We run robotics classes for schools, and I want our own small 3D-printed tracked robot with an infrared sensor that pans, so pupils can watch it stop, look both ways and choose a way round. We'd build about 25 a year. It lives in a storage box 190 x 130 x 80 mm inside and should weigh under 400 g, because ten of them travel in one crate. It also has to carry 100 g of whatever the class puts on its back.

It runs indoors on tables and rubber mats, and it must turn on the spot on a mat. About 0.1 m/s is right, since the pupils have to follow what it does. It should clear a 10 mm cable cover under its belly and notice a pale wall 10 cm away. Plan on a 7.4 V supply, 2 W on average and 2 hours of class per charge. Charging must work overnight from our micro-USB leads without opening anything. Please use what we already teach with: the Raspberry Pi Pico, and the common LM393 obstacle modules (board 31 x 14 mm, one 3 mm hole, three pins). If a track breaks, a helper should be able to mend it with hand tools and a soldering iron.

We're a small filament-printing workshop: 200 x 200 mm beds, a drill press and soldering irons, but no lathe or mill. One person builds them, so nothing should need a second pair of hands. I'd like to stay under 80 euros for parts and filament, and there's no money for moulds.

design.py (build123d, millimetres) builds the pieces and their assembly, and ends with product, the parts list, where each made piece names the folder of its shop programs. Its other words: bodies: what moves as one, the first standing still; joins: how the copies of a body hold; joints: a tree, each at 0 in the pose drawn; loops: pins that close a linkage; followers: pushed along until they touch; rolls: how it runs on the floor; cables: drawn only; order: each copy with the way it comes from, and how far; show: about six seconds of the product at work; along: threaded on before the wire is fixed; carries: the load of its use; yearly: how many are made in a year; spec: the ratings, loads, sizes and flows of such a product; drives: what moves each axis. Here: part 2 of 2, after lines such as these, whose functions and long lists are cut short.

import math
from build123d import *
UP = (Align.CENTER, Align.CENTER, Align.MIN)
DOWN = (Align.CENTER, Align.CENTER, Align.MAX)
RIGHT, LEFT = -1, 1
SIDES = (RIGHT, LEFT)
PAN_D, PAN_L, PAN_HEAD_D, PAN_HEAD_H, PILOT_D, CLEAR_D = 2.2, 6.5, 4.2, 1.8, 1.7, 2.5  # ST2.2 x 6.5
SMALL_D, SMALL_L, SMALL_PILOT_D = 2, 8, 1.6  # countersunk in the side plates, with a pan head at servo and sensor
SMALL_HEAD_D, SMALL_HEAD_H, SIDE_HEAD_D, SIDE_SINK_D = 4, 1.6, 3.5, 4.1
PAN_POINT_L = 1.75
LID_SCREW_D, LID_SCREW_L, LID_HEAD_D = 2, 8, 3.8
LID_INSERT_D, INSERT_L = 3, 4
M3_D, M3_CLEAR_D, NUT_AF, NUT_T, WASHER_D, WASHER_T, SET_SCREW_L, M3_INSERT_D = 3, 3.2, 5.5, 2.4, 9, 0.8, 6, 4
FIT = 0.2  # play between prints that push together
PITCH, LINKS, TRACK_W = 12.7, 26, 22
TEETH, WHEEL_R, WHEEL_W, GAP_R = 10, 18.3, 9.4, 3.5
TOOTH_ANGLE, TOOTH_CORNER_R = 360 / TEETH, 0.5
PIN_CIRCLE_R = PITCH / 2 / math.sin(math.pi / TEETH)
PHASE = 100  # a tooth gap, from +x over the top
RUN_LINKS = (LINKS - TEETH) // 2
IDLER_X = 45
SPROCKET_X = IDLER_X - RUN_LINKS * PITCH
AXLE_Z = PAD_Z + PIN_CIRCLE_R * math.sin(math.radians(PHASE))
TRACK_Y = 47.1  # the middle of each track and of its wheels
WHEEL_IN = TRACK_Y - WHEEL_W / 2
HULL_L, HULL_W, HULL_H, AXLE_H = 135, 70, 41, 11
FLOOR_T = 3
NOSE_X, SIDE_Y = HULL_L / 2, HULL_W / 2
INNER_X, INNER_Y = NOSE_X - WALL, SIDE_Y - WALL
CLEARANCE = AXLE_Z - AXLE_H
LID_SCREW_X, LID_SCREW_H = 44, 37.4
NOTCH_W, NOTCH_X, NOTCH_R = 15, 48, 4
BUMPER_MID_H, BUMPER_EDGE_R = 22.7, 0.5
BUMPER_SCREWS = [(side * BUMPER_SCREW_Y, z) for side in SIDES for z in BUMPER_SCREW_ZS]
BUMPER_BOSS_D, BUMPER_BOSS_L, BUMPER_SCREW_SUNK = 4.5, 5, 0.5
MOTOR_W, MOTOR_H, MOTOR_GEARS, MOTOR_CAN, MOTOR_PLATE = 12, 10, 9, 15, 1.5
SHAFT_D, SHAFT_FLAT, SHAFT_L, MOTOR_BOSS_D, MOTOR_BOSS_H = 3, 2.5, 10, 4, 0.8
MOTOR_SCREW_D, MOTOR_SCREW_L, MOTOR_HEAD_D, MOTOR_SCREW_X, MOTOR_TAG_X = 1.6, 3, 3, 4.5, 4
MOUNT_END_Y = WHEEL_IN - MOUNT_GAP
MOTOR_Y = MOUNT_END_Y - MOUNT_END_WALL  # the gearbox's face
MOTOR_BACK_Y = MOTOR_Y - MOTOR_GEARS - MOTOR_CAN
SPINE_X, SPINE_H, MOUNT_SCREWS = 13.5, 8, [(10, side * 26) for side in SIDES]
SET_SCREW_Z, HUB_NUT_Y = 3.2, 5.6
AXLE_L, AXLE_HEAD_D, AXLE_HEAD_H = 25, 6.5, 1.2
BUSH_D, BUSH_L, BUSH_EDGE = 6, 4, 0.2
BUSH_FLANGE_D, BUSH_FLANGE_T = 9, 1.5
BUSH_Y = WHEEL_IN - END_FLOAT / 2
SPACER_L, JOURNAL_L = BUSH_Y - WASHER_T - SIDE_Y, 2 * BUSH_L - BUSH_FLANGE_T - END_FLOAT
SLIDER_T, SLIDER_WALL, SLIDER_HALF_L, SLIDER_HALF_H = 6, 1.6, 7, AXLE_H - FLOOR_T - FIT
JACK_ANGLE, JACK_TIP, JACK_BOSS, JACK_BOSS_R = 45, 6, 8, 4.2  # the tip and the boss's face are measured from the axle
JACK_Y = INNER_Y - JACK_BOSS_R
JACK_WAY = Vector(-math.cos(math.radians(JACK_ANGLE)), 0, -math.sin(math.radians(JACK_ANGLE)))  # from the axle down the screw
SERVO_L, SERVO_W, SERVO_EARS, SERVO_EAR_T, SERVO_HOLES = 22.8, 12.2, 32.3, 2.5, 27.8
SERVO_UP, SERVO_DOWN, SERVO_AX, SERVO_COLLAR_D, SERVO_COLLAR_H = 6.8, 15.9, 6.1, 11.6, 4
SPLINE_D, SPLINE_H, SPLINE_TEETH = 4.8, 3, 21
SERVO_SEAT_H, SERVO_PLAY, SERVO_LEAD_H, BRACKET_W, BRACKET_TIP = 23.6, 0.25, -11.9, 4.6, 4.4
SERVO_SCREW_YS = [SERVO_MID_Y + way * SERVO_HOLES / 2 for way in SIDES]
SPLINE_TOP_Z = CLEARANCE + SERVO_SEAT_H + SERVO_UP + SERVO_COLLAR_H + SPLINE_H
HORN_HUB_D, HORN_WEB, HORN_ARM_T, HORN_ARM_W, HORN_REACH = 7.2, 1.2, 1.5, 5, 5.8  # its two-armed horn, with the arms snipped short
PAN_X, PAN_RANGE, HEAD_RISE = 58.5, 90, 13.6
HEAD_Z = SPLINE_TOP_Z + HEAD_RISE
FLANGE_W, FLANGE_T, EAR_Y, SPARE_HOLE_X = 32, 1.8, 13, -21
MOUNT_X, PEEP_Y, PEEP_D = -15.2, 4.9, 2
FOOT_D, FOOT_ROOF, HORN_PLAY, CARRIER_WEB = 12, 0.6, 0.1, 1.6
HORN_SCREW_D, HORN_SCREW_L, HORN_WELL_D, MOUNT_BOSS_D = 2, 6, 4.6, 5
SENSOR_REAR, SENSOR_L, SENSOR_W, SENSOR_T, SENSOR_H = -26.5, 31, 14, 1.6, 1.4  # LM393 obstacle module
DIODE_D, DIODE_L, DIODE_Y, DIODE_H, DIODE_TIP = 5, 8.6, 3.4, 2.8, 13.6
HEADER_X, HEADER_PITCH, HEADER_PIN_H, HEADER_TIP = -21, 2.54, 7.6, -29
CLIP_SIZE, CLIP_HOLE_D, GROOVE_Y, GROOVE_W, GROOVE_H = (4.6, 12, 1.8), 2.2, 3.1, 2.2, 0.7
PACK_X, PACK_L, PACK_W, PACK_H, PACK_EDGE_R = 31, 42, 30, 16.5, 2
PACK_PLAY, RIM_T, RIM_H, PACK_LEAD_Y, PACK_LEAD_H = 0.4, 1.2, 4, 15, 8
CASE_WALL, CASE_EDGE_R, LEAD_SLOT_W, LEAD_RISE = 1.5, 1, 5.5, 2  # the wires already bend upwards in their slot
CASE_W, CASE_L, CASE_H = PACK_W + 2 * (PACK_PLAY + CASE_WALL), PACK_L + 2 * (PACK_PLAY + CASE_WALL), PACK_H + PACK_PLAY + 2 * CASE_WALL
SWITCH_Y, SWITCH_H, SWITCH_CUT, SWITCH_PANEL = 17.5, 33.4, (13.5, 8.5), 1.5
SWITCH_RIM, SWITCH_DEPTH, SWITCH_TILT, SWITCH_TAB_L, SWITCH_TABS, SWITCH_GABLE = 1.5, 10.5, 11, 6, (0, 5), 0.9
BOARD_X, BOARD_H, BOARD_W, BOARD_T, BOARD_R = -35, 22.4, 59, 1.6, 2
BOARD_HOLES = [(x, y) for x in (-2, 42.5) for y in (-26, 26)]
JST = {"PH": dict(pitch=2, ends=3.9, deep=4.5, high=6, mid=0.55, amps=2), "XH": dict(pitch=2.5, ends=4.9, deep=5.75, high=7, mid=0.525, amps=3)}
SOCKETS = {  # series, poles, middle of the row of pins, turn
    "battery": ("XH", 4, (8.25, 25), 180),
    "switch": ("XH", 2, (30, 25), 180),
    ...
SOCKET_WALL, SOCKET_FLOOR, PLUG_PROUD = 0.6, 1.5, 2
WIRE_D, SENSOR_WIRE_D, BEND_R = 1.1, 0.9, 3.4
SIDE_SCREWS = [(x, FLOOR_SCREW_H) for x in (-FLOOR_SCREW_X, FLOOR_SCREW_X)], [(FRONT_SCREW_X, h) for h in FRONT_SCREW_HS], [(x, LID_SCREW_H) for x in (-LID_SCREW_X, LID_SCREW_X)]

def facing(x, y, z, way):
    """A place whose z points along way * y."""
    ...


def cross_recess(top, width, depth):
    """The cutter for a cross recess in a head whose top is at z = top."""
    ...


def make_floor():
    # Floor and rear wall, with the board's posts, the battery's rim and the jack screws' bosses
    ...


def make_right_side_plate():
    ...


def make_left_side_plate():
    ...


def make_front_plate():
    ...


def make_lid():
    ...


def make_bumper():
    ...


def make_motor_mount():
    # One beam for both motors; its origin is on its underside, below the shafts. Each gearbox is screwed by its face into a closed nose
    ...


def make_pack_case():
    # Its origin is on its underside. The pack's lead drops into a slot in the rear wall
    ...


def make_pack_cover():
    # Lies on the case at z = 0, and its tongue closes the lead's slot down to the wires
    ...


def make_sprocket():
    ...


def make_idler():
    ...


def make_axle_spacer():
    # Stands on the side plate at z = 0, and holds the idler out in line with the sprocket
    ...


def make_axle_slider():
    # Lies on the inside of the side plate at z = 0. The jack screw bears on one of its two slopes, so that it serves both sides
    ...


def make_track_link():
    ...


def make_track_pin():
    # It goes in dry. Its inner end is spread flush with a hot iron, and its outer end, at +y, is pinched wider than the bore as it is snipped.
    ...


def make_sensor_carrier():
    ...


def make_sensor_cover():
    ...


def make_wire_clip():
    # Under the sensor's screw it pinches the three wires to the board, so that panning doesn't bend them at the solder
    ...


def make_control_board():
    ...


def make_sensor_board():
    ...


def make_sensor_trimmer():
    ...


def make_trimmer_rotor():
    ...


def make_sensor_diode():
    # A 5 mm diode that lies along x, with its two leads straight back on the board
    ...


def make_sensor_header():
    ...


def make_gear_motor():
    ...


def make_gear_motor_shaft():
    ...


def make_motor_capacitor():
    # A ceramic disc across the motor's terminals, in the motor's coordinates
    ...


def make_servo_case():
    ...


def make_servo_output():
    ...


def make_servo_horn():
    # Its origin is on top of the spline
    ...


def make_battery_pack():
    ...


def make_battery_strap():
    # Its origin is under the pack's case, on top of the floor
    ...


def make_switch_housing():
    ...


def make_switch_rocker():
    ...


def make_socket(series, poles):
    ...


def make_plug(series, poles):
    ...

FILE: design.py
# ---------------------------------------------------------------- Bought: fasteners


def pan_screw(d, length, head_d, head_h, tip_l, tip_d):
    r = d / 2
    with BuildPart() as screw:
        with BuildSketch(Plane.XZ):
            with BuildLine():
                Polyline((head_d / 2 - 0.7, head_h), (0, head_h), (0, -length), (tip_d / 2, -length), (r, tip_l - length), (r, 0), (head_d / 2, 0), (head_d / 2, head_h / 2))
                RadiusArc((head_d / 2, head_h / 2), (head_d / 2 - 0.7, head_h), -0.9)
            make_face()
        revolve(axis=Axis.Z)
        add(cross_recess(head_h, 2.2, 1.1), mode=Mode.SUBTRACT)
    return screw.part


def countersunk_screw(d, length, head_d, point=1):
    with BuildPart() as screw:
        with BuildSketch(Plane.XZ):
            Polygon((0, 0), (0, -length), ((d - point) / 2, -length), (d / 2, point - length), (d / 2, (d - head_d) / 2), (head_d / 2, 0), align=None)
        revolve(axis=Axis.Z)
        add(cross_recess(0, 0.65 * head_d, 0.45 * d), mode=Mode.SUBTRACT)
    return screw.part


def make_pan_screw():
    return pan_screw(PAN_D, PAN_L, PAN_HEAD_D, PAN_HEAD_H, PAN_POINT_L, 0.4)


def make_small_pan_screw():
    return pan_screw(SMALL_D, SMALL_L, SMALL_HEAD_D, SMALL_HEAD_H, 1, 1)


def make_horn_screw():
    return pan_screw(HORN_SCREW_D, HORN_SCREW_L, SMALL_HEAD_D, SMALL_HEAD_H, 0.25, 1.5)


def make_side_screw():
    return countersunk_screw(SMALL_D, SMALL_L, SIDE_HEAD_D)


def make_lid_screw():
    return countersunk_screw(LID_SCREW_D, LID_SCREW_L, LID_HEAD_D)


def make_motor_screw():
    return countersunk_screw(MOTOR_SCREW_D, MOTOR_SCREW_L, MOTOR_HEAD_D, point=0.2)


def make_axle_screw():
    with BuildPart() as screw:
        Cylinder(AXLE_HEAD_D / 2, AXLE_HEAD_H, align=UP)
        Cylinder(M3_D / 2, AXLE_L, align=DOWN)
        ends = screw.faces().sort_by(Axis.Z)
        chamfer(ends[0].edges() + ends[-1].edges(), 0.25)
        add(cross_recess(AXLE_HEAD_H, 4, 1.6), mode=Mode.SUBTRACT)
    return screw.part


def make_set_screw():
    with BuildPart() as screw:
        Cylinder(M3_D / 2, SET_SCREW_L, align=DOWN)
        chamfer(screw.faces().sort_by(Axis.Z)[0].edges(), 0.35)
        with BuildSketch():
            RegularPolygon(1.5 / 2, 6, major_radius=False)
        extrude(amount=-2, mode=Mode.SUBTRACT)
    return screw.part


def make_insert(thread_d, outer_d):
    with BuildPart() as insert:
        Cylinder(outer_d / 2, INSERT_L, align=DOWN)
        Hole(thread_d / 2)
    return insert.part


def make_washer():
    with BuildPart() as washer:
        Cylinder(WASHER_D / 2, WASHER_T, align=UP)
        Hole(M3_CLEAR_D / 2)
    return washer.part


def make_nut():
    with BuildPart() as nut:
        with BuildSketch():
            RegularPolygon(NUT_AF / 2, 6, major_radius=False)
        extrude(amount=NUT_T)
        Hole(M3_D / 2)
    return nut.part


def make_locknut():
    with BuildPart() as nut:
        add(make_nut())
        Cylinder(2.6, 4, align=UP)
        chamfer(nut.faces().sort_by(Axis.Z)[-1].edges(), 0.4)
        Hole(M3_D / 2)
    return nut.part


def make_bush(flanged):
    with BuildPart() as bush:
        with Locations((0, 0, BUSH_FLANGE_T - BUSH_L if flanged else 0)):
            Cylinder(BUSH_D / 2, BUSH_L, align=UP)
        if flanged:
            Cylinder(BUSH_FLANGE_D / 2, BUSH_FLANGE_T, align=UP)
        Hole(M3_D / 2)
        ends = bush.faces().sort_by(Axis.Z)
        chamfer(ends[0].edges() + ends[-1].edges(), BUSH_EDGE)
    return bush.part


# ---------------------------------------------------------------- Places


def on_wheel(x, angle):
    return x + PIN_CIRCLE_R * math.cos(math.radians(angle)), AXLE_Z + PIN_CIRCLE_R * math.sin(math.radians(angle))


def track_pins(turn=0):
    """x and z of each pin, from the top of the sprocket forward, round the idler and back, after the sprocket has turned forward by turn."""
    passed = math.floor((turn + 90 + TOOTH_ANGLE / 2 - PHASE) / TOOTH_ANGLE)
    top, pins = PHASE - turn + passed * TOOTH_ANGLE, []
    for start, end, phase, way in ((SPROCKET_X, IDLER_X, top, 1), (IDLER_X, SPROCKET_X, top - 180, -1)):
        pins += [on_wheel(start + way * k * PITCH, phase) for k in range(RUN_LINKS)]
        pins += [on_wheel(end, phase - k * TOOTH_ANGLE) for k in range(TEETH // 2)]
    return pins[passed:] + pins[:passed]


def link_angles(turn=0):
    pins = track_pins(turn)
    return [math.degrees(math.atan2(a[1] - b[1], b[0] - a[0])) for a, b in zip(pins, pins[1:] + pins[:1])]


PINS, LINK_ANGLES = track_pins(), link_angles()
LINK_PLACES = [Location((x, side * TRACK_Y, z), (0, angle, 0)) for side in SIDES for (x, z), angle in zip(PINS, LINK_ANGLES)]
PIN_PLACES = [place * Rot(0, 0, 180 if place.position.Y < 0 else 0) for place in LINK_PLACES]
HULL = Location((0, 0, CLEARANCE))
HEAD = Location((PAN_X, 0, HEAD_Z))
PACK = HULL * Location((PACK_X, 0, FLOOR_T))
BOARD = HULL * Location((BOARD_X, 0, BOARD_H))
SERVO = HULL * Location((PAN_X, 0, SERVO_SEAT_H), (0, 0, -90))
SWITCH = HULL * Location(Plane((-NOSE_X, SWITCH_Y, SWITCH_H), x_dir=(0, 1, 0), z_dir=(-1, 0, 0)))


def wheel_place(x, y, side):
    return facing(x, side * y, AXLE_Z, side) * Rot(0, 0, -side * PHASE)


def side_screw_place(x, h, side, head_d=SIDE_HEAD_D):
    return HULL * facing(x, side * (SIDE_Y - (SIDE_SINK_D - head_d) / 2), h, side)


def jack_place(along, side):
    """A place on the jack screw's axis, so far from the axle, whose z points down the screw."""
    return Location(Plane(Vector(IDLER_X, side * JACK_Y, AXLE_Z) + JACK_WAY * along, z_dir=JACK_WAY))


def socket_place(name):
    series, poles, (x, y), turn = SOCKETS[name]
    return BOARD * Location((x, y, BOARD_T), turn) * Location((0, -JST[series]["mid"], 0))


if __name__ == "__main__":
    link, pin, sprocket, idler = make_track_link(), make_track_pin(), make_sprocket(), make_idler()
    spacer, slider, bush, flanged_bush = make_axle_spacer(), make_axle_slider(), make_bush(False), make_bush(True)
    axle, washer, nut, locknut = make_axle_screw(), make_washer(), make_nut(), make_locknut()
    motor, shaft, capacitor, diode = make_gear_motor(), make_gear_motor_shaft(), make_motor_capacitor(), make_sensor_diode()
    pan, sunk, small_pan = make_pan_screw(), make_side_screw(), make_small_pan_screw()
    lid_screw, motor_screw, set_screw = make_lid_screw(), make_motor_screw(), make_set_screw()
    lid_insert, jack_insert = make_insert(LID_SCREW_D, LID_INSERT_D), make_insert(M3_D, M3_INSERT_D)
    sockets = {kind: make_socket(*kind) for kind in {s[:2] for s in SOCKETS.values()}}
    plugs = {kind: make_plug(*kind) for kind in sockets}
    assembly = Compound(children=[
        HULL * make_floor(),  # Floor-1
        HULL * make_right_side_plate(),  # Right side plate-1
        HULL * make_left_side_plate(),  # Left side plate-1
        HULL * make_front_plate(),  # Front plate-1
        HULL * make_lid(),  # Lid-1
        HULL * Location((NOSE_X, 0, BUMPER_MID_H)) * make_bumper(),  # Bumper-1
        *[side_screw_place(x, h, side) * sunk for side in SIDES for x, h in SIDE_SCREWS[0]],  # Floor screw
        *[side_screw_place(x, h, side) * sunk for side in SIDES for x, h in SIDE_SCREWS[1]],  # Front plate screw
        *[HULL * facing(-LID_SCREW_X, side * (INNER_Y - FIT), LID_SCREW_H, side) * lid_insert for side in SIDES],  # Lid insert
        *[side_screw_place(-LID_SCREW_X, LID_SCREW_H, side, LID_HEAD_D) * lid_screw for side in SIDES],  # Lid screw
        *[HULL * Location((INNER_X + BUMPER_SCREW_SUNK, y, BUMPER_MID_H + z), (0, -90, 0)) * pan for y, z in BUMPER_SCREWS],  # Bumper screw
        HULL * Location((SPROCKET_X, 0, FLOOR_T)) * make_motor_mount(),  # Motor mount-1
        *[HULL * Location((SPROCKET_X + x, y, (SIDE_SINK_D - SIDE_HEAD_D) / 2), (180, 0, 0)) * sunk for x, y in MOUNT_SCREWS],  # Mount screw
        *[facing(SPROCKET_X, side * MOTOR_Y, AXLE_Z, side) * motor for side in SIDES],  # Gear motor
        *[wheel_place(SPROCKET_X, MOTOR_Y, side) * shaft for side in SIDES],  # Gear motor shaft
        *[facing(SPROCKET_X, side * MOTOR_Y, AXLE_Z, side) * capacitor for side in SIDES],  # Motor suppression capacitor
        *[facing(SPROCKET_X + way * MOTOR_SCREW_X, side * MOUNT_END_Y, AXLE_Z, side) * motor_screw for side in SIDES for way in SIDES],  # Motor screw
        *[wheel_place(SPROCKET_X, WHEEL_IN, side) * sprocket for side in SIDES],  # Sprocket
        *[wheel_place(SPROCKET_X, WHEEL_IN, side) * facing(0, HUB_NUT_Y, SET_SCREW_Z, RIGHT) * Rot(0, 0, 90) * nut for side in SIDES],  # Hub nut
        *[wheel_place(SPROCKET_X, WHEEL_IN, side) * facing(0, SHAFT_FLAT - SHAFT_D / 2 + SET_SCREW_L, SET_SCREW_Z, LEFT) * set_screw for side in SIDES],  # Hub set screw, thread lock
        *[wheel_place(IDLER_X, WHEEL_IN, side) * idler for side in SIDES],  # Idler
        *[facing(IDLER_X, side * (BUSH_Y + 2 * BUSH_L - BUSH_FLANGE_T), AXLE_Z, side) * flanged_bush for side in SIDES],  # Flanged axle bush
        *[facing(IDLER_X, side * BUSH_Y, AXLE_Z, side) * bush for side in SIDES],  # Axle bush
        *[facing(IDLER_X, side * (SIDE_Y + SPACER_L), AXLE_Z, side) * washer for side in SIDES],  # Thrust washer
        *[facing(IDLER_X, side * SIDE_Y, AXLE_Z, side) * spacer for side in SIDES],  # Axle spacer
        *[wheel_place(IDLER_X, BUSH_Y + 2 * BUSH_L, side) * axle for side in SIDES],  # Axle screw
        *[facing(IDLER_X, side * INNER_Y, AXLE_Z, -side) * slider for side in SIDES],  # Axle slider
        *[facing(IDLER_X, side * (INNER_Y - SLIDER_WALL), AXLE_Z, -side) * washer for side in SIDES],  # Axle washer
        *[facing(IDLER_X, side * (INNER_Y - SLIDER_WALL - WASHER_T), AXLE_Z, -side) * Rot(0, 0, 90) * locknut for side in SIDES],  # Axle locknut
        *[jack_place(JACK_BOSS + INSERT_L, side) * jack_insert for side in SIDES],  # Jack insert
        *[jack_place(JACK_TIP + SET_SCREW_L, side) * set_screw for side in SIDES],  # Jack screw
        *[place * link for place in LINK_PLACES],  # Track link
        *[place * pin for place in PIN_PLACES],  # Track pin
        SERVO * make_servo_case(),  # Servo-1
        SERVO * make_servo_output(),  # Servo output-1
        *[HULL * Location((PAN_X, y, SERVO_SEAT_H + SERVO_EAR_T)) * small_pan for y in SERVO_SCREW_YS],  # Servo screw
        Location((PAN_X, 0, SPLINE_TOP_Z)) * make_servo_horn(),  # Servo horn-1
        HEAD * make_sensor_carrier(),  # Sensor carrier-1
        Location((PAN_X, 0, SPLINE_TOP_Z + HORN_WEB + CARRIER_WEB)) * make_horn_screw(),  # Horn screw-1
        HEAD * make_sensor_cover(),  # Sensor cover-1
        *[HEAD * Location((0, side * EAR_Y, FLANGE_T)) * pan for side in SIDES],  # Cover screw
        HEAD * make_sensor_board(),  # Infrared sensor board-1
        HEAD * make_sensor_trimmer(),  # Sensor trimmer-1
        HEAD * make_trimmer_rotor(),  # Trimmer rotor-1
        HEAD * make_sensor_header(),  # Sensor header-1
        HEAD * Location((0, RIGHT * DIODE_Y, DIODE_H)) * diode,  # Infrared receiver-1
        HEAD * Location((0, LEFT * DIODE_Y, DIODE_H)) * diode,  # Infrared emitter-1
        HEAD * Location((MOUNT_X, 0, SENSOR_H)) * make_wire_clip(),  # Wire clip-1
        HEAD * Location((MOUNT_X, 0, SENSOR_H - CLIP_SIZE[2]), (180, 0, 0)) * small_pan,  # Sensor screw-1
        PACK * make_pack_case(),  # Pack case-1
        PACK * Location((0, 0, CASE_H - CASE_WALL)) * make_pack_cover(),  # Pack cover-1
        PACK * Location((0, 0, CASE_WALL)) * make_battery_pack(),  # Battery pack-1
        PACK * make_battery_strap(),  # Battery strap-1
        SWITCH * make_switch_housing(),  # Power switch-1
        SWITCH * make_switch_rocker(),  # Switch rocker-1
        BOARD * make_control_board(),  # Control board-1
        *[BOARD * Location((x, y, BOARD_T)) * pan for x, y in BOARD_HOLES],  # Board screw
        socket_place("battery") * sockets["XH", 4],  # Battery socket-1
        socket_place("battery") * plugs["XH", 4],  # Battery plug-1
        socket_place("switch") * sockets["XH", 2],  # Switch socket-1
        socket_place("switch") * plugs["XH", 2],  # Switch plug-1
        *[socket_place(name) * sockets["PH", 2] for name in ("right motor", "left motor")],  # Motor socket
        *[socket_place(name) * plugs["PH", 2] for name in ("right motor", "left motor")],  # Motor plug
        socket_place("servo") * sockets["XH", 3],  # Servo socket-1
        socket_place("servo") * plugs["XH", 3],  # Servo plug-1
        socket_place("sensor") * sockets["PH", 3],  # Sensor socket-1
        socket_place("sensor") * plugs["PH", 3],  # Sensor plug-1
    ])

# PRODUCT

GREEN, BLACK, BRONZE = "#45b86b plastic", "#1c1c1e plastic", "sintered bronze SINT-A50, oil-soaked"
MOTOR = "micro metal gear motor N20, 6 V, 60 rpm"
SERVO_UNIT = "hobby servo micro 9 g with potentiometer, plastic gears, 0.15 N m"
SENSOR_UNIT = "LM393 infrared obstacle sensor module, 3.3 to 5 V"
PACK_UNIT = "lithium polymer battery pack 2S 803040, 7.4 V, 1 Ah, 2 A, with protection board, middle tap and 10k thermistor"
SWITCH_UNIT = "rectangular rocker switch 15 x 10.5, cut-out 13.5 x 8.5, 1-pole, 3 A"


def printed(folder, finish=GREEN, material="PLA"):
    return {"folder": folder, "material": material, "finish": finish}


def bought(name, material, finish, grams, **more):
    return {"bought": name, "material": material, "finish": finish, "grams": grams, **more}


def thread(male, d, pitch, start, end, x=0):
    return [{"male": male, "d": d, "pitch": pitch, "from": [x, 0, start], "to": [x, 0, end]}]


def sunk_screw(d, length, head_d, finish, grams):
    return bought(f"countersunk tapping screw {d} x {length}, cross recess", "steel", finish, grams, threads=thread(True, d, -0.4 * d, (d - head_d) / 2, -length))


PAN_SCREW = {"bought": f"TAPPING {PAN_D}x{PAN_L}", "finish": "blackened steel"}
SMALL_PAN_SCREW = bought(f"pan head tapping screw {SMALL_D} x {SMALL_L}, cross recess", "steel", "blackened steel", 0.25, threads=thread(True, SMALL_D, -0.4 * SMALL_D, 0, -SMALL_L))
PIECES = {
    "Floor": printed("floor"),
    "Right side plate": printed("right_side_plate"),
    "Left side plate": printed("left_side_plate"),
    "Front plate": printed("front_plate"),
    "Lid": printed("lid"),
    "Bumper": printed("bumper"),
    "Motor mount": printed("motor_mount", material="PETG"),
    "Sprocket": printed("sprocket"),
    "Idler": printed("idler"),
    "Track link": printed("track_link", BLACK),
    "Track pin": {"folder": "track_pin", "material": "PLA", "finish": GREEN, "set": True},
    "Sensor carrier": printed("sensor_carrier"),
    "Sensor cover": printed("sensor_cover"),
    "Wire clip": printed("wire_clip"),
    "Axle spacer": printed("axle_spacer", material="PETG"),
    "Axle slider": printed("axle_slider", material="PETG"),
    "Pack case": printed("pack_case", material="PETG"),
    "Pack cover": printed("pack_cover", material="PETG"),
    "Control board": {"folder": "control_board", "material": "FR4", "finish": "green"},
    "Gear motor": bought(MOTOR, "steel", "zinc steel", 8.5,
                         threads=[t for way in SIDES for t in thread(False, MOTOR_SCREW_D, 0.35, 0, -MOTOR_PLATE, way * MOTOR_SCREW_X)]),
    "Gear motor shaft": bought(MOTOR, "steel", "steel", 1.5),
    "Motor suppression capacitor": bought("ceramic disc capacitor 100 nF 50 V", "ceramic", "#d98a2b paint", 0.1),
    "Axle bush": bought("sintered bronze bush 3 x 6 x 4", BRONZE, "bronze, brass-coloured", 0.56),
    "Flanged axle bush": bought("flanged sintered bush 3 x 6 x 4, flange 9 x 1.5", BRONZE, "bronze, brass-coloured", 0.91),
    "Servo": bought(SERVO_UNIT, "PC", "#1b3f9c plastic", 8.3),
    "Servo output": bought(SERVO_UNIT, "acetal (POM)", "white plastic", 0.7, threads=thread(False, HORN_SCREW_D, 0.4, SERVO_UP + SERVO_COLLAR_H + SPLINE_H, SERVO_UP + SERVO_COLLAR_H - 1)),
    "Servo horn": bought(SERVO_UNIT, "acetal (POM)", "white plastic", 0.2),
    "Infrared sensor board": bought(SENSOR_UNIT, "FR4", "#14508c plastic", 1.7),
    "Sensor trimmer": bought(SENSOR_UNIT, "PBT-GF30", "#2a6fd6 plastic", 0.4),
    "Trimmer rotor": bought(SENSOR_UNIT, "PA6", "#d8cfc0 plastic", 0.05),
    "Sensor header": bought(SENSOR_UNIT, "brass", "nickel", 0.25),
    "Infrared receiver": bought(SENSOR_UNIT, "epoxy", "black plastic", 0.3),
    "Infrared emitter": bought(SENSOR_UNIT, "epoxy", "clear", 0.3),
    "Battery pack": bought(PACK_UNIT, "foil pouch, lithium polymer", "#2458b8 plastic", 42),
    "Battery strap": bought("hook-and-loop strap 10 x 150", "fabric", "black fabric", 0.8, flexible=True),
    "Power switch": bought(SWITCH_UNIT, "pa66", "black plastic", 1.4),
    "Switch rocker": bought(SWITCH_UNIT, "pa66", "black plastic", 0.5),
    **{f"{use} {half}": bought(f"JST {series} connector, {poles} poles, {JST[series]['amps']} A, keyed", "PA6", "white plastic", 0.1 * poles)
       for use, series, poles in (("Battery", "XH", 4), ("Switch", "XH", 2), ("Motor", "PH", 2), ("Servo", "XH", 3), ("Sensor", "PH", 3)) for half in ("socket", "plug")},
    **{f"{use} screw": sunk_screw(SMALL_D, SMALL_L, SIDE_HEAD_D, "blackened steel", 0.2) for use in ("Floor", "Mount")},
    "Front plate screw": sunk_screw(SMALL_D, SMALL_L, SIDE_HEAD_D, "zinc steel", 0.2),
    "Lid screw": bought(f"countersunk screw ISO 7046 M{LID_SCREW_D} x {LID_SCREW_L}, cross recess", "steel", "zinc steel", 0.2,
                        threads=thread(True, LID_SCREW_D, 0.4, (LID_SCREW_D - LID_HEAD_D) / 2, -LID_SCREW_L)),
    "Lid insert": {"bought": f"INSERT M{LID_SCREW_D}x{INSERT_L}"},
    "Jack insert": {"bought": f"INSERT M{M3_D}x{INSERT_L}"},
    "Motor screw": bought(f"countersunk screw ISO 7046 M{MOTOR_SCREW_D} x {MOTOR_SCREW_L}, cross recess, with nylon locking patch", "steel", "zinc steel", 0.06,
                          threads=thread(True, MOTOR_SCREW_D, 0.35, (MOTOR_SCREW_D - MOTOR_HEAD_D) / 2, -MOTOR_SCREW_L)),
    **{f"{use} screw": PAN_SCREW for use in ("Bumper", "Cover", "Board")},
    **{f"{use} screw": SMALL_PAN_SCREW for use in ("Servo", "Sensor")},
    "Horn screw": {"bought": f"ISO7045 M{HORN_SCREW_D}x{HORN_SCREW_L}"},
    "Axle screw": bought(f"wafer head screw M{M3_D} x {AXLE_L}, cross recess", "steel", "blackened steel", 1.4, threads=thread(True, M3_D, 0.5, 0, -AXLE_L)),
    "Hub set screw, thread lock": {"bought": f"ISO4026 M{M3_D}x{SET_SCREW_L}"},  # a weak cyanoacrylate lock, which PLA bears
    "Jack screw": bought(f"socket set screw M{M3_D} x {SET_SCREW_L}, flat point, with nylon locking patch", "steel", "blackened steel", 0.25,
                         threads=thread(True, M3_D, 0.5, 0, -SET_SCREW_L)),  # a liquid lock would crack the PETG beside it
    **{f"{use} washer": bought("large or penny washer ISO7093 M3, 9 x 0.8, zinc steel", "mild steel", "zinc steel", 0.35) for use in ("Axle", "Thrust")},
    "Hub nut": {"bought": "ISO4032 M3"},
    "Axle locknut": {"bought": "ISO10511 M3"},
}


def copies(name, count, first=1):
    return [f"{name}-{k}" for k in range(first, first + count)]


def put(names, way, travel):
    return {"put": [names] if isinstance(names, str) else list(names), "from": list(way), "travel": travel}


NAMED_SIDES = [("right", RIGHT, 1), ("left", LEFT, 2)]  # name, sign of y, number of its copies
SENSOR_COPIES = [f"{name}-1" for name, piece in PIECES.items() if piece.get("bought") == SENSOR_UNIT]
JST_USES = (("Battery", 1), ("Switch", 1), ("Motor", 2), ("Servo", 1), ("Sensor", 1))
SOCKET_COPIES = [name for use, count in JST_USES for name in copies(f"{use} socket", count)]
PLUG_COPIES = [name for use, count in JST_USES for name in copies(f"{use} plug", count)]
ACROSS = [0, 1, 0]
SEATED = LINKS - TEETH // 2  # the pin whose barrel lies in the sprocket's lowest gap
HINGE_INWARD, HINGE_OUTWARD = 85, -70  # what two links allow, from straight

bodies = {
    "hull": ["Floor-1"],
    "head": ["Servo output-1", "Servo horn-1", "Sensor carrier-1", "Horn screw-1", "Sensor cover-1", "Wire clip-1", "Sensor screw-1", *copies("Cover screw", 2), *SENSOR_COPIES],
    "rocker": ["Switch rocker-1"],
}
joints = [
    {"name": "sensor pan", "type": "hinge", "on": "hull", "moves": "head", "at": [PAN_X, 0, SPLINE_TOP_Z - SPLINE_H], "axis": [0, 0, 1], "range": [-PAN_RANGE, PAN_RANGE]},
    {"name": "power switch", "type": "hinge", "on": "hull", "moves": "rocker", "at": [-NOSE_X - SWITCH_RIM / 2, SWITCH_Y, CLEARANCE + SWITCH_H], "axis": [0, 0, -1],
     "range": [0, 2 * SWITCH_TILT], "holds_by": ["Switch rocker-1", "Power switch-1"]},
]
joins = [["Power switch-1", "Floor-1", "snap"],
         *[["Battery strap-1", held, "tie"] for held in ("Pack case-1", "Pack cover-1", "Floor-1")],
         *[[f"{use} insert-{n}", host, "press"] for n in (1, 2) for use, host in (("Lid", "Lid-1"), ("Jack", "Floor-1"))],  # knurled, and melted in with an iron
         *[[socket, "Control board-1", "solder"] for socket in SOCKET_COPIES]]
# Peak torques are the servo's at stall and the gear motors' at the bridge's current limit; speeds are those without load
drives = [{"joint": "sensor pan", "by": ["Servo-1", "Servo output-1"], "rated": 0.05, "peak": 0.15, "speed": 500}]
chain_joints, loops, followers, wheels = [], [], [], []


def short(angle):
    return round((angle + 180) % 360 - 180, 3)


for name, side, n in NAMED_SIDES:
    links, pins = (copies(piece, LINKS, (n - 1) * LINKS + 1) for piece in ("Track link", "Track pin"))
    chain = [f"{name} link {k + 1}" for k in range(LINKS)]
    pin_at = [[x, side * TRACK_Y, z] for x, z in PINS]
    bodies[f"{name} sprocket"] = [f"Sprocket-{n}", f"Hub nut-{n}", f"Hub set screw, thread lock-{n}", f"Gear motor shaft-{n}"]
    bodies[f"{name} idler"] = [f"Idler-{n}"]
    bodies |= {body: [link_copy, pin_copy] for body, link_copy, pin_copy in zip(chain, links, pins)}
    joins += [[f"Motor suppression capacitor-{n}", f"Gear motor-{n}", "solder"], *[[pin_copy, link_copy, "stake"] for pin_copy, link_copy in zip(pins, links)]]
    for wheel, x in (("sprocket", SPROCKET_X), ("idler", IDLER_X)):
        joints.append({"name": f"{name} {wheel}", "type": "hinge", "on": "hull", "moves": f"{name} {wheel}", "at": [x, side * TRACK_Y, AXLE_Z], "axis": ACROSS})
    drives.append({"joint": f"{name} sprocket", "by": [f"Gear motor-{n}", f"Gear motor shaft-{n}"], "rated": 0.045, "peak": 0.1, "speed": 360})
    entry = short(LINK_ANGLES[SEATED] - LINK_ANGLES[SEATED - 1])
    chain_joints.append({"name": f"{name} barrel in sprocket", "type": "hinge", "on": f"{name} sprocket", "moves": chain[SEATED - 1], "at": pin_at[SEATED],
                         "axis": ACROSS, "range": [entry - TOOTH_ANGLE, entry], "limp": True})
    for k in [k % LINKS for k in range(SEATED, SEATED + LINKS - 1)]:
        bent = short(LINK_ANGLES[k] - LINK_ANGLES[k - 1])
        chain_joints.append({"name": f"{name} hinge {k + 1}", "type": "hinge", "on": chain[k - 1], "moves": chain[k], "at": pin_at[k],
                             "axis": ACROSS, "range": [HINGE_OUTWARD - bent, HINGE_INWARD - bent], "limp": True})
    loops.append({"between": [chain[SEATED - 2], chain[SEATED - 1]], "at": pin_at[SEATED - 1], "axis": ACROSS})
    followers.append({"joint": f"{name} idler", "between": [f"Idler-{n}", *links[3:6]], "pushed": True})
    wheels.append([f"{name} sprocket", *links[SEATED:]])

ABOVE, BELOW, AHEAD, BEHIND = (0, 0, 1), (0, 0, -1), (1, 0, 0), (-1, 0, 0)
LID_TILT = 4.5
order = [{"put": ["Floor-1"]}, put(copies("Jack insert", 2), -JACK_WAY, 6)]
drive_steps = [{"put": ["Motor mount-1"]}]
for name, side, n in NAMED_SIDES:
    order.append({"group": f"{name} motor", "steps": [{"put": [f"Gear motor-{n}", f"Gear motor shaft-{n}"]}, put(f"Motor suppression capacitor-{n}", (0, -side, 0), 5)]})
    drive_steps += [{"put": [f"@{name} motor"], "path": [[0, -side * (MOTOR_GEARS + SHAFT_L + 1), 0], [0, 0, 20]]},
                    put(copies("Motor screw", 2, 2 * n - 1), (0, side, 0), 15)]
order += [
    {"group": "drive", "steps": drive_steps},
    put("@drive", ABOVE, 40),
    put(copies("Mount screw", 2), BELOW, 15),
    {"group": "board", "steps": [{"put": ["Control board-1"]}, put(SOCKET_COPIES, ABOVE, 10)]},
    put("@board", ABOVE, 25),
    put(copies("Board screw", 4), ABOVE, 25),
    put(["Power switch-1", "Switch rocker-1"], BEHIND, 20),
    {"group": "nose", "steps": [{"put": ["Front plate-1"]}, put("Bumper-1", AHEAD, 10), put(copies("Bumper screw", 4), BEHIND, 20),
                                put(["Servo-1", "Servo output-1"], BEHIND, 20), put(copies("Servo screw", 2), ABOVE, 20)]},
    put("@nose", AHEAD, 20),
]

for name, side, n in NAMED_SIDES:
    out, inward = (0, side, 0), (0, -side, 0)
    links, pins = (copies(piece, LINKS, (n - 1) * LINKS + 1) for piece in ("Track link", "Track pin"))
    flat = Plane(wheel_place(SPROCKET_X, WHEEL_IN, side)).y_dir  # the way that the shaft's flat faces
    # The track is pinned round its wheels on the bench, where both ends of each pin can be reached, and goes on with them.
    # The set screw is only started there; it is tightened on the shaft, with its hole turned between the track's runs
    bench = [{"put": [f"Sprocket-{n}"]}, put(f"Hub nut-{n}", inward, 8), put(f"Hub set screw, thread lock-{n}", flat, 20)]
    for k in [k % LINKS for k in range(SEATED - 1, SEATED - 1 + LINKS)]:
        pad = math.radians(LINK_ANGLES[k])
        if k == RUN_LINKS:
            bench.append(put(f"@{name} idler", BELOW, 15))
        bench.append(put(links[k], (math.sin(pad), 0, math.cos(pad)), 15))
    order += [
        put(f"{name.title()} side plate-1", out, 15),
        put(copies("Floor screw", 2, 2 * n - 1) + copies("Front plate screw", 2, 2 * n - 1), out, 25),
        {"group": f"{name} slider", "steps": [{"put": [f"Axle slider-{n}"]}, put(f"Axle washer-{n}", AHEAD, 15), put(f"Axle locknut-{n}", inward, 8)]},
        {"put": [f"@{name} slider"], "path": [[0, -side * 2, 0], [0, 0, 40]]},
        {"group": f"{name} idler", "steps": [{"put": [f"Axle screw-{n}"]}, *[put(f"{piece}-{n}", inward, 30)
                                                                             for piece in ("Flanged axle bush", "Axle bush", "Idler", "Thrust washer", "Axle spacer")]]},
        {"group": f"{name} track", "steps": [*bench, put(pins, out, 25)]},
        put(f"@{name} track", out, 15),
    ]
order += [
    # Each jack screw is turned until the upper run sags 4 mm, which leaves 0.3 N of tension;
    # then the axle screw is tightened to 0.2 N m above the torque at which it runs in its locknut
    put(copies("Jack screw", 2), JACK_WAY, 15),
    {"group": "pack", "steps": [{"put": ["Pack case-1"]}, put("Battery pack-1", ABOVE, 25), put("Pack cover-1", ABOVE, 25)]},
    put("@pack", ABOVE, 40),
    {"put": ["Battery strap-1"], "in_place": "tied"},
    put(PLUG_COPIES, ABOVE, 15),
    put("Servo horn-1", ABOVE, 10),  # with the servo at its middle, arms fore and aft
    put("Sensor carrier-1", ABOVE, 12),
    put("Horn screw-1", ABOVE, 20),
    {"group": "sensor", "steps": [{"put": ["Sensor cover-1"]}, put(SENSOR_COPIES, BELOW, 15), put("Wire clip-1", BELOW, 10), put("Sensor screw-1", BELOW, 15)]},
    put("@sensor", ABOVE, 15),
    put(copies("Cover screw", 2), ABOVE, 15),
    # The lid slides in under the head to its stops, and its tail is let down. It stays on in use: the pack is charged through the USB socket
    {"group": "lid", "steps": [{"put": ["Lid-1"]}, *[put(f"Lid insert-{n}", (0, side, 0), 6) for name, side, n in NAMED_SIDES]]},
    {"put": ["@lid"], "turn": {"at": [NOSE_X, 0, CLEARANCE + HULL_H], "axis": ACROSS, "angle": LID_TILT},
     "path": [[-45, 0, round(45 * math.tan(math.radians(LID_TILT)), 1)], [0, 0, 25]]},
    *[put(f"Lid screw-{n}", (0, side, 0), 25) for name, side, n in NAMED_SIDES],
]


def track_pose(turn):
    """The values of all joints of both tracks after the sprockets have turned forward by turn."""
    swing, pose = [now - drawn for now, drawn in zip(link_angles(turn), LINK_ANGLES)], {}
    for name, side, n in NAMED_SIDES:
        pose |= {f"{name} sprocket": turn, f"{name} idler": turn, f"{name} barrel in sprocket": short(swing[SEATED - 1] - turn)}
        pose |= {f"{name} hinge {k + 1}": short(swing[k] - swing[k - 1]) for k in range(LINKS) if k != SEATED - 1}
    return pose


def drive(turns, degrees_a_second):
    return [{"move": track_pose(b), "seconds": abs(b - a) / degrees_a_second, "steady": True} for a, b in zip(turns, turns[1:])]


TURNS = [0, *[PHASE - 90 + TOOTH_ANGLE * (k + 0.5) for k in range(TEETH // 2 + 1)]]
show = [
    {"move": {"power switch": 2 * SWITCH_TILT}, "seconds": 0.3},
    *drive(TURNS, 120),
    {"move": {"sensor pan": PAN_RANGE}, "seconds": 0.7},
    {"move": {"sensor pan": -PAN_RANGE}, "seconds": 1.2},
    {"move": {"sensor pan": 0}, "seconds": 0.7},
    *drive(TURNS[::-1], 140),
]


def terminal(name, pin):
    """Where a wire enters its plug."""
    series, poles, at, turn = SOCKETS[name]
    mouth = socket_place(name) * Location(((pin - (poles + 1) / 2) * JST[series]["pitch"], 0, JST[series]["high"] + PLUG_PROUD - 0.5))
    return tuple(round(v, 2) for v in mouth.position)


def wire(colour, *points, d=WIRE_D, on_head=0):
    """A wire through (point, direction) pairs, of which the first on_head pan with the head."""
    return {"d": d, "finish": f"{colour} plastic", "through": [["head" if k < on_head else "hull", [round(v, 2) for v in at], [round(v, 2) for v in way]] for k, (at, way) in enumerate(points)]}


def into_plug(name, pin, way, lift=0):
    """The last bend of a wire that arrives along way, under the lid."""
    x, y, z = terminal(name, pin)
    return [((x - BEND_R * way[0], y - BEND_R * way[1], z + 1 + lift + BEND_R), way), ((x, y, z + 1 + lift), BELOW), ((x, y, z), BELOW)]


def over_to_plug(name, pin, x, y, lift=0):
    """A wire that rises beside the board at x, y and arches over to its plug."""
    end = Vector(terminal(name, pin))
    way = (end - Vector(x, y, end.Z)).normalized()
    start = Vector(x, y, end.Z + 1 + lift)
    return [(tuple(start), ABOVE), (tuple(start + way * BEND_R + Vector(0, 0, BEND_R)), tuple(way)), *into_plug(name, pin, tuple(way), lift)]


# Rails:  7.4 V (6.6 to 8.4) from the pack, 1.4 A with all drives stalled, through fuse F1 (holds 1.1 A, trips at 2.2),
#         reverse-polarity transistor Q1 and the rocker switch, which cuts all drives; the Pico reads its voltage on GP28
#         6 V, 2 A from step-down converter U3, with 470 uF, for motors and servo
#         5 V from regulator U2, 0.1 A, through diode D1 to the Pico;  3.3 V from the Pico, 20 mA, to the sensor
#         5 V, 0.5 A from the Pico's USB socket to charger U4, which gives the pack 0.3 A, balances its cells and watches its thermistor
# Left and right gear motor: on bridges A and B of the DRV8847, red and black wires to J3 and J4. Shunts of 0.56 ohm limit each to
#         0.27 A (1.1 W when it is blocked); the Pico reads both currents on GP26 and GP27, and the bridge's fault on GP21
# Servo: 0.8 A stalled, which trips its own fuse F2 (holds 0.35 A, trips at 0.75); pulses from GP11; brown, red and orange wires to J5
# Infrared sensor: on 3.3 V, output to GP14; red, black and yellow wires, soldered under its header, run through the clip and
#         the lid's notch to J6, with a loop of slack for panning
# Pack: red, white (thermistor), blue (middle tap) and black wires to J1.  Switch: two red wires, soldered to its tabs, to J2.  All wires are 26 AWG, the sensor's 28 AWG
LEFTWARD, RIGHTWARD = (0, 1, 0), (0, -1, 0)
GAP_Y, UNDER_BOARD_Z = (BOARD_W / 2 + INNER_Y) / 2, CLEARANCE + BOARD_H - 2
cables = []
# The pack's lead rises ahead of the board and lies over it and the switch's wires, so that it goes in and out from above with its plug
for pin, colour in enumerate(("red", "white", "blue", "black"), 1):
    x, y, z = PACK_X - PACK_W / 2, PACK_LEAD_Y - (pin - 2.5) * (WIRE_D + 0.1), CLEARANCE + FLOOR_T + CASE_WALL + PACK_LEAD_H
    end = into_plug("battery", pin, LEFTWARD, lift=1.5)
    plug_x, turn_y, top = end[0][0]
    cables.append(wire(colour, ((x, y, z), BEHIND), ((x - BEND_R, y, z + BEND_R), ABOVE), ((x - BEND_R, y, top - BEND_R), ABOVE),
                       ((x - 2 * BEND_R, y, top), BEHIND), ((plug_x + turn_y - y, y, top), BEHIND), *end))
for pin, tab, y in zip((1, 2), SWITCH_TABS, (13, 15)):
    x, z = terminal("switch", pin)[0], CLEARANCE + SWITCH_H
    cables.append(wire("red", ((SWITCH_DEPTH + SWITCH_TAB_L - NOSE_X - 1, SWITCH_Y + tab, z), AHEAD), ((x - 8, y, z + 3), AHEAD), *into_plug("switch", pin, LEFTWARD)))
for name, side, n in NAMED_SIDES:
    for colour, pin, way in (("red", 1, 1), ("black", 2, -1)):
        tag_x = SPROCKET_X + way * MOTOR_TAG_X
        lane_x = tag_x - 0.7 * side * way - (1.3 if way < 0 else 0.6)
        cables.append(wire(colour, ((tag_x, side * (MOTOR_BACK_Y - 2.5), AXLE_Z + 0.9), ABOVE), ((tag_x, side * (MOTOR_BACK_Y - 2.5), AXLE_Z + 5), ABOVE),
                           ((lane_x, side * (MOTOR_BACK_Y - 2.5) - 5, UNDER_BOARD_Z), RIGHTWARD),
                           ((lane_x, -GAP_Y + BEND_R, UNDER_BOARD_Z), RIGHTWARD), ((lane_x, -GAP_Y, UNDER_BOARD_Z + BEND_R), ABOVE),
                           *over_to_plug(f"{name} motor", pin, lane_x, -GAP_Y, lift=1.5 * (n - 1))))
for pin, colour in enumerate(("brown", "red", "orange"), 1):
    k, z = (pin - 2) * (WIRE_D + 0.1), CLEARANCE + SERVO_SEAT_H + SERVO_LEAD_H
    x = terminal("servo", pin)[0]
    cables.append(wire(colour, ((PAN_X - k, 1.5 - SERVO_AX, z), RIGHTWARD), ((PAN_X - k, -SERVO_AX - 4, z), RIGHTWARD), ((PAN_X - 6 - k, -18 - k, z + 7), ABOVE),
                       ((IDLER_X - 1, -19 - k, z + 15), BEHIND), ((16, -17 - k, z + 23), BEHIND), ((x + 9, -15 - k, z + 24), BEHIND), *into_plug("servo", pin, RIGHTWARD)))
for pin, colour, groove_y, lean in ((1, "red", GROOVE_Y, 0), (2, "black", 0.5 - GROOVE_Y, -1.7), (3, "yellow", -0.5 - GROOVE_Y, -0.5)):
    k, x, z = 2 - pin, terminal("sensor", pin)[0], HEAD_Z + SENSOR_H - SENSOR_WIRE_D / 2
    cables.append(wire(colour, ((PAN_X + HEADER_X, k * HEADER_PITCH, z), (1, lean, 0)), *[((PAN_X + MOUNT_X + way * CLIP_SIZE[0] / 2, groove_y, z + 0.1), AHEAD) for way in SIDES],
                       ((NOTCH_X + 2.2, 0.8 * groove_y, z - 4.5), BELOW), ((NOTCH_X + 2.2, k, HEAD_Z - 11), BELOW), ((NOTCH_X - 8, k, CLEARANCE + 25), BEHIND),
                       ((NOTCH_X - 19, k, CLEARANCE + 32), (-0.6, 0, 1)), ((18, -12 + k, CLEARANCE + 36), (-1, -1, 0)), ((x + 9, -17.5 + k, CLEARANCE + 37), BEHIND),
                       *into_plug("sensor", pin, RIGHTWARD), d=SENSOR_WIRE_D, on_head=4))

product = {
    "name": "Small 3D-printed tracked robot",
    "yearly": 25,
    "pieces": PIECES,
    "bodies": bodies,
    "joins": joins,
    "joints": joints + chain_joints,
    "loops": loops,
    "followers": followers,
    "drives": drives,
    "rolls": {"along": [1, 0, 0], "wheels": wheels, "driven_by": "right sprocket"},
    "cables": cables,
    "order": order,
    "show": show,
    "carries": [{"on": ["Lid-1"], "newtons": 1}],
    "spec": {"size": [164, 118, 72], "grams": 346, "volts": 7.4, "watts": 2, "run_hours": 2},
}
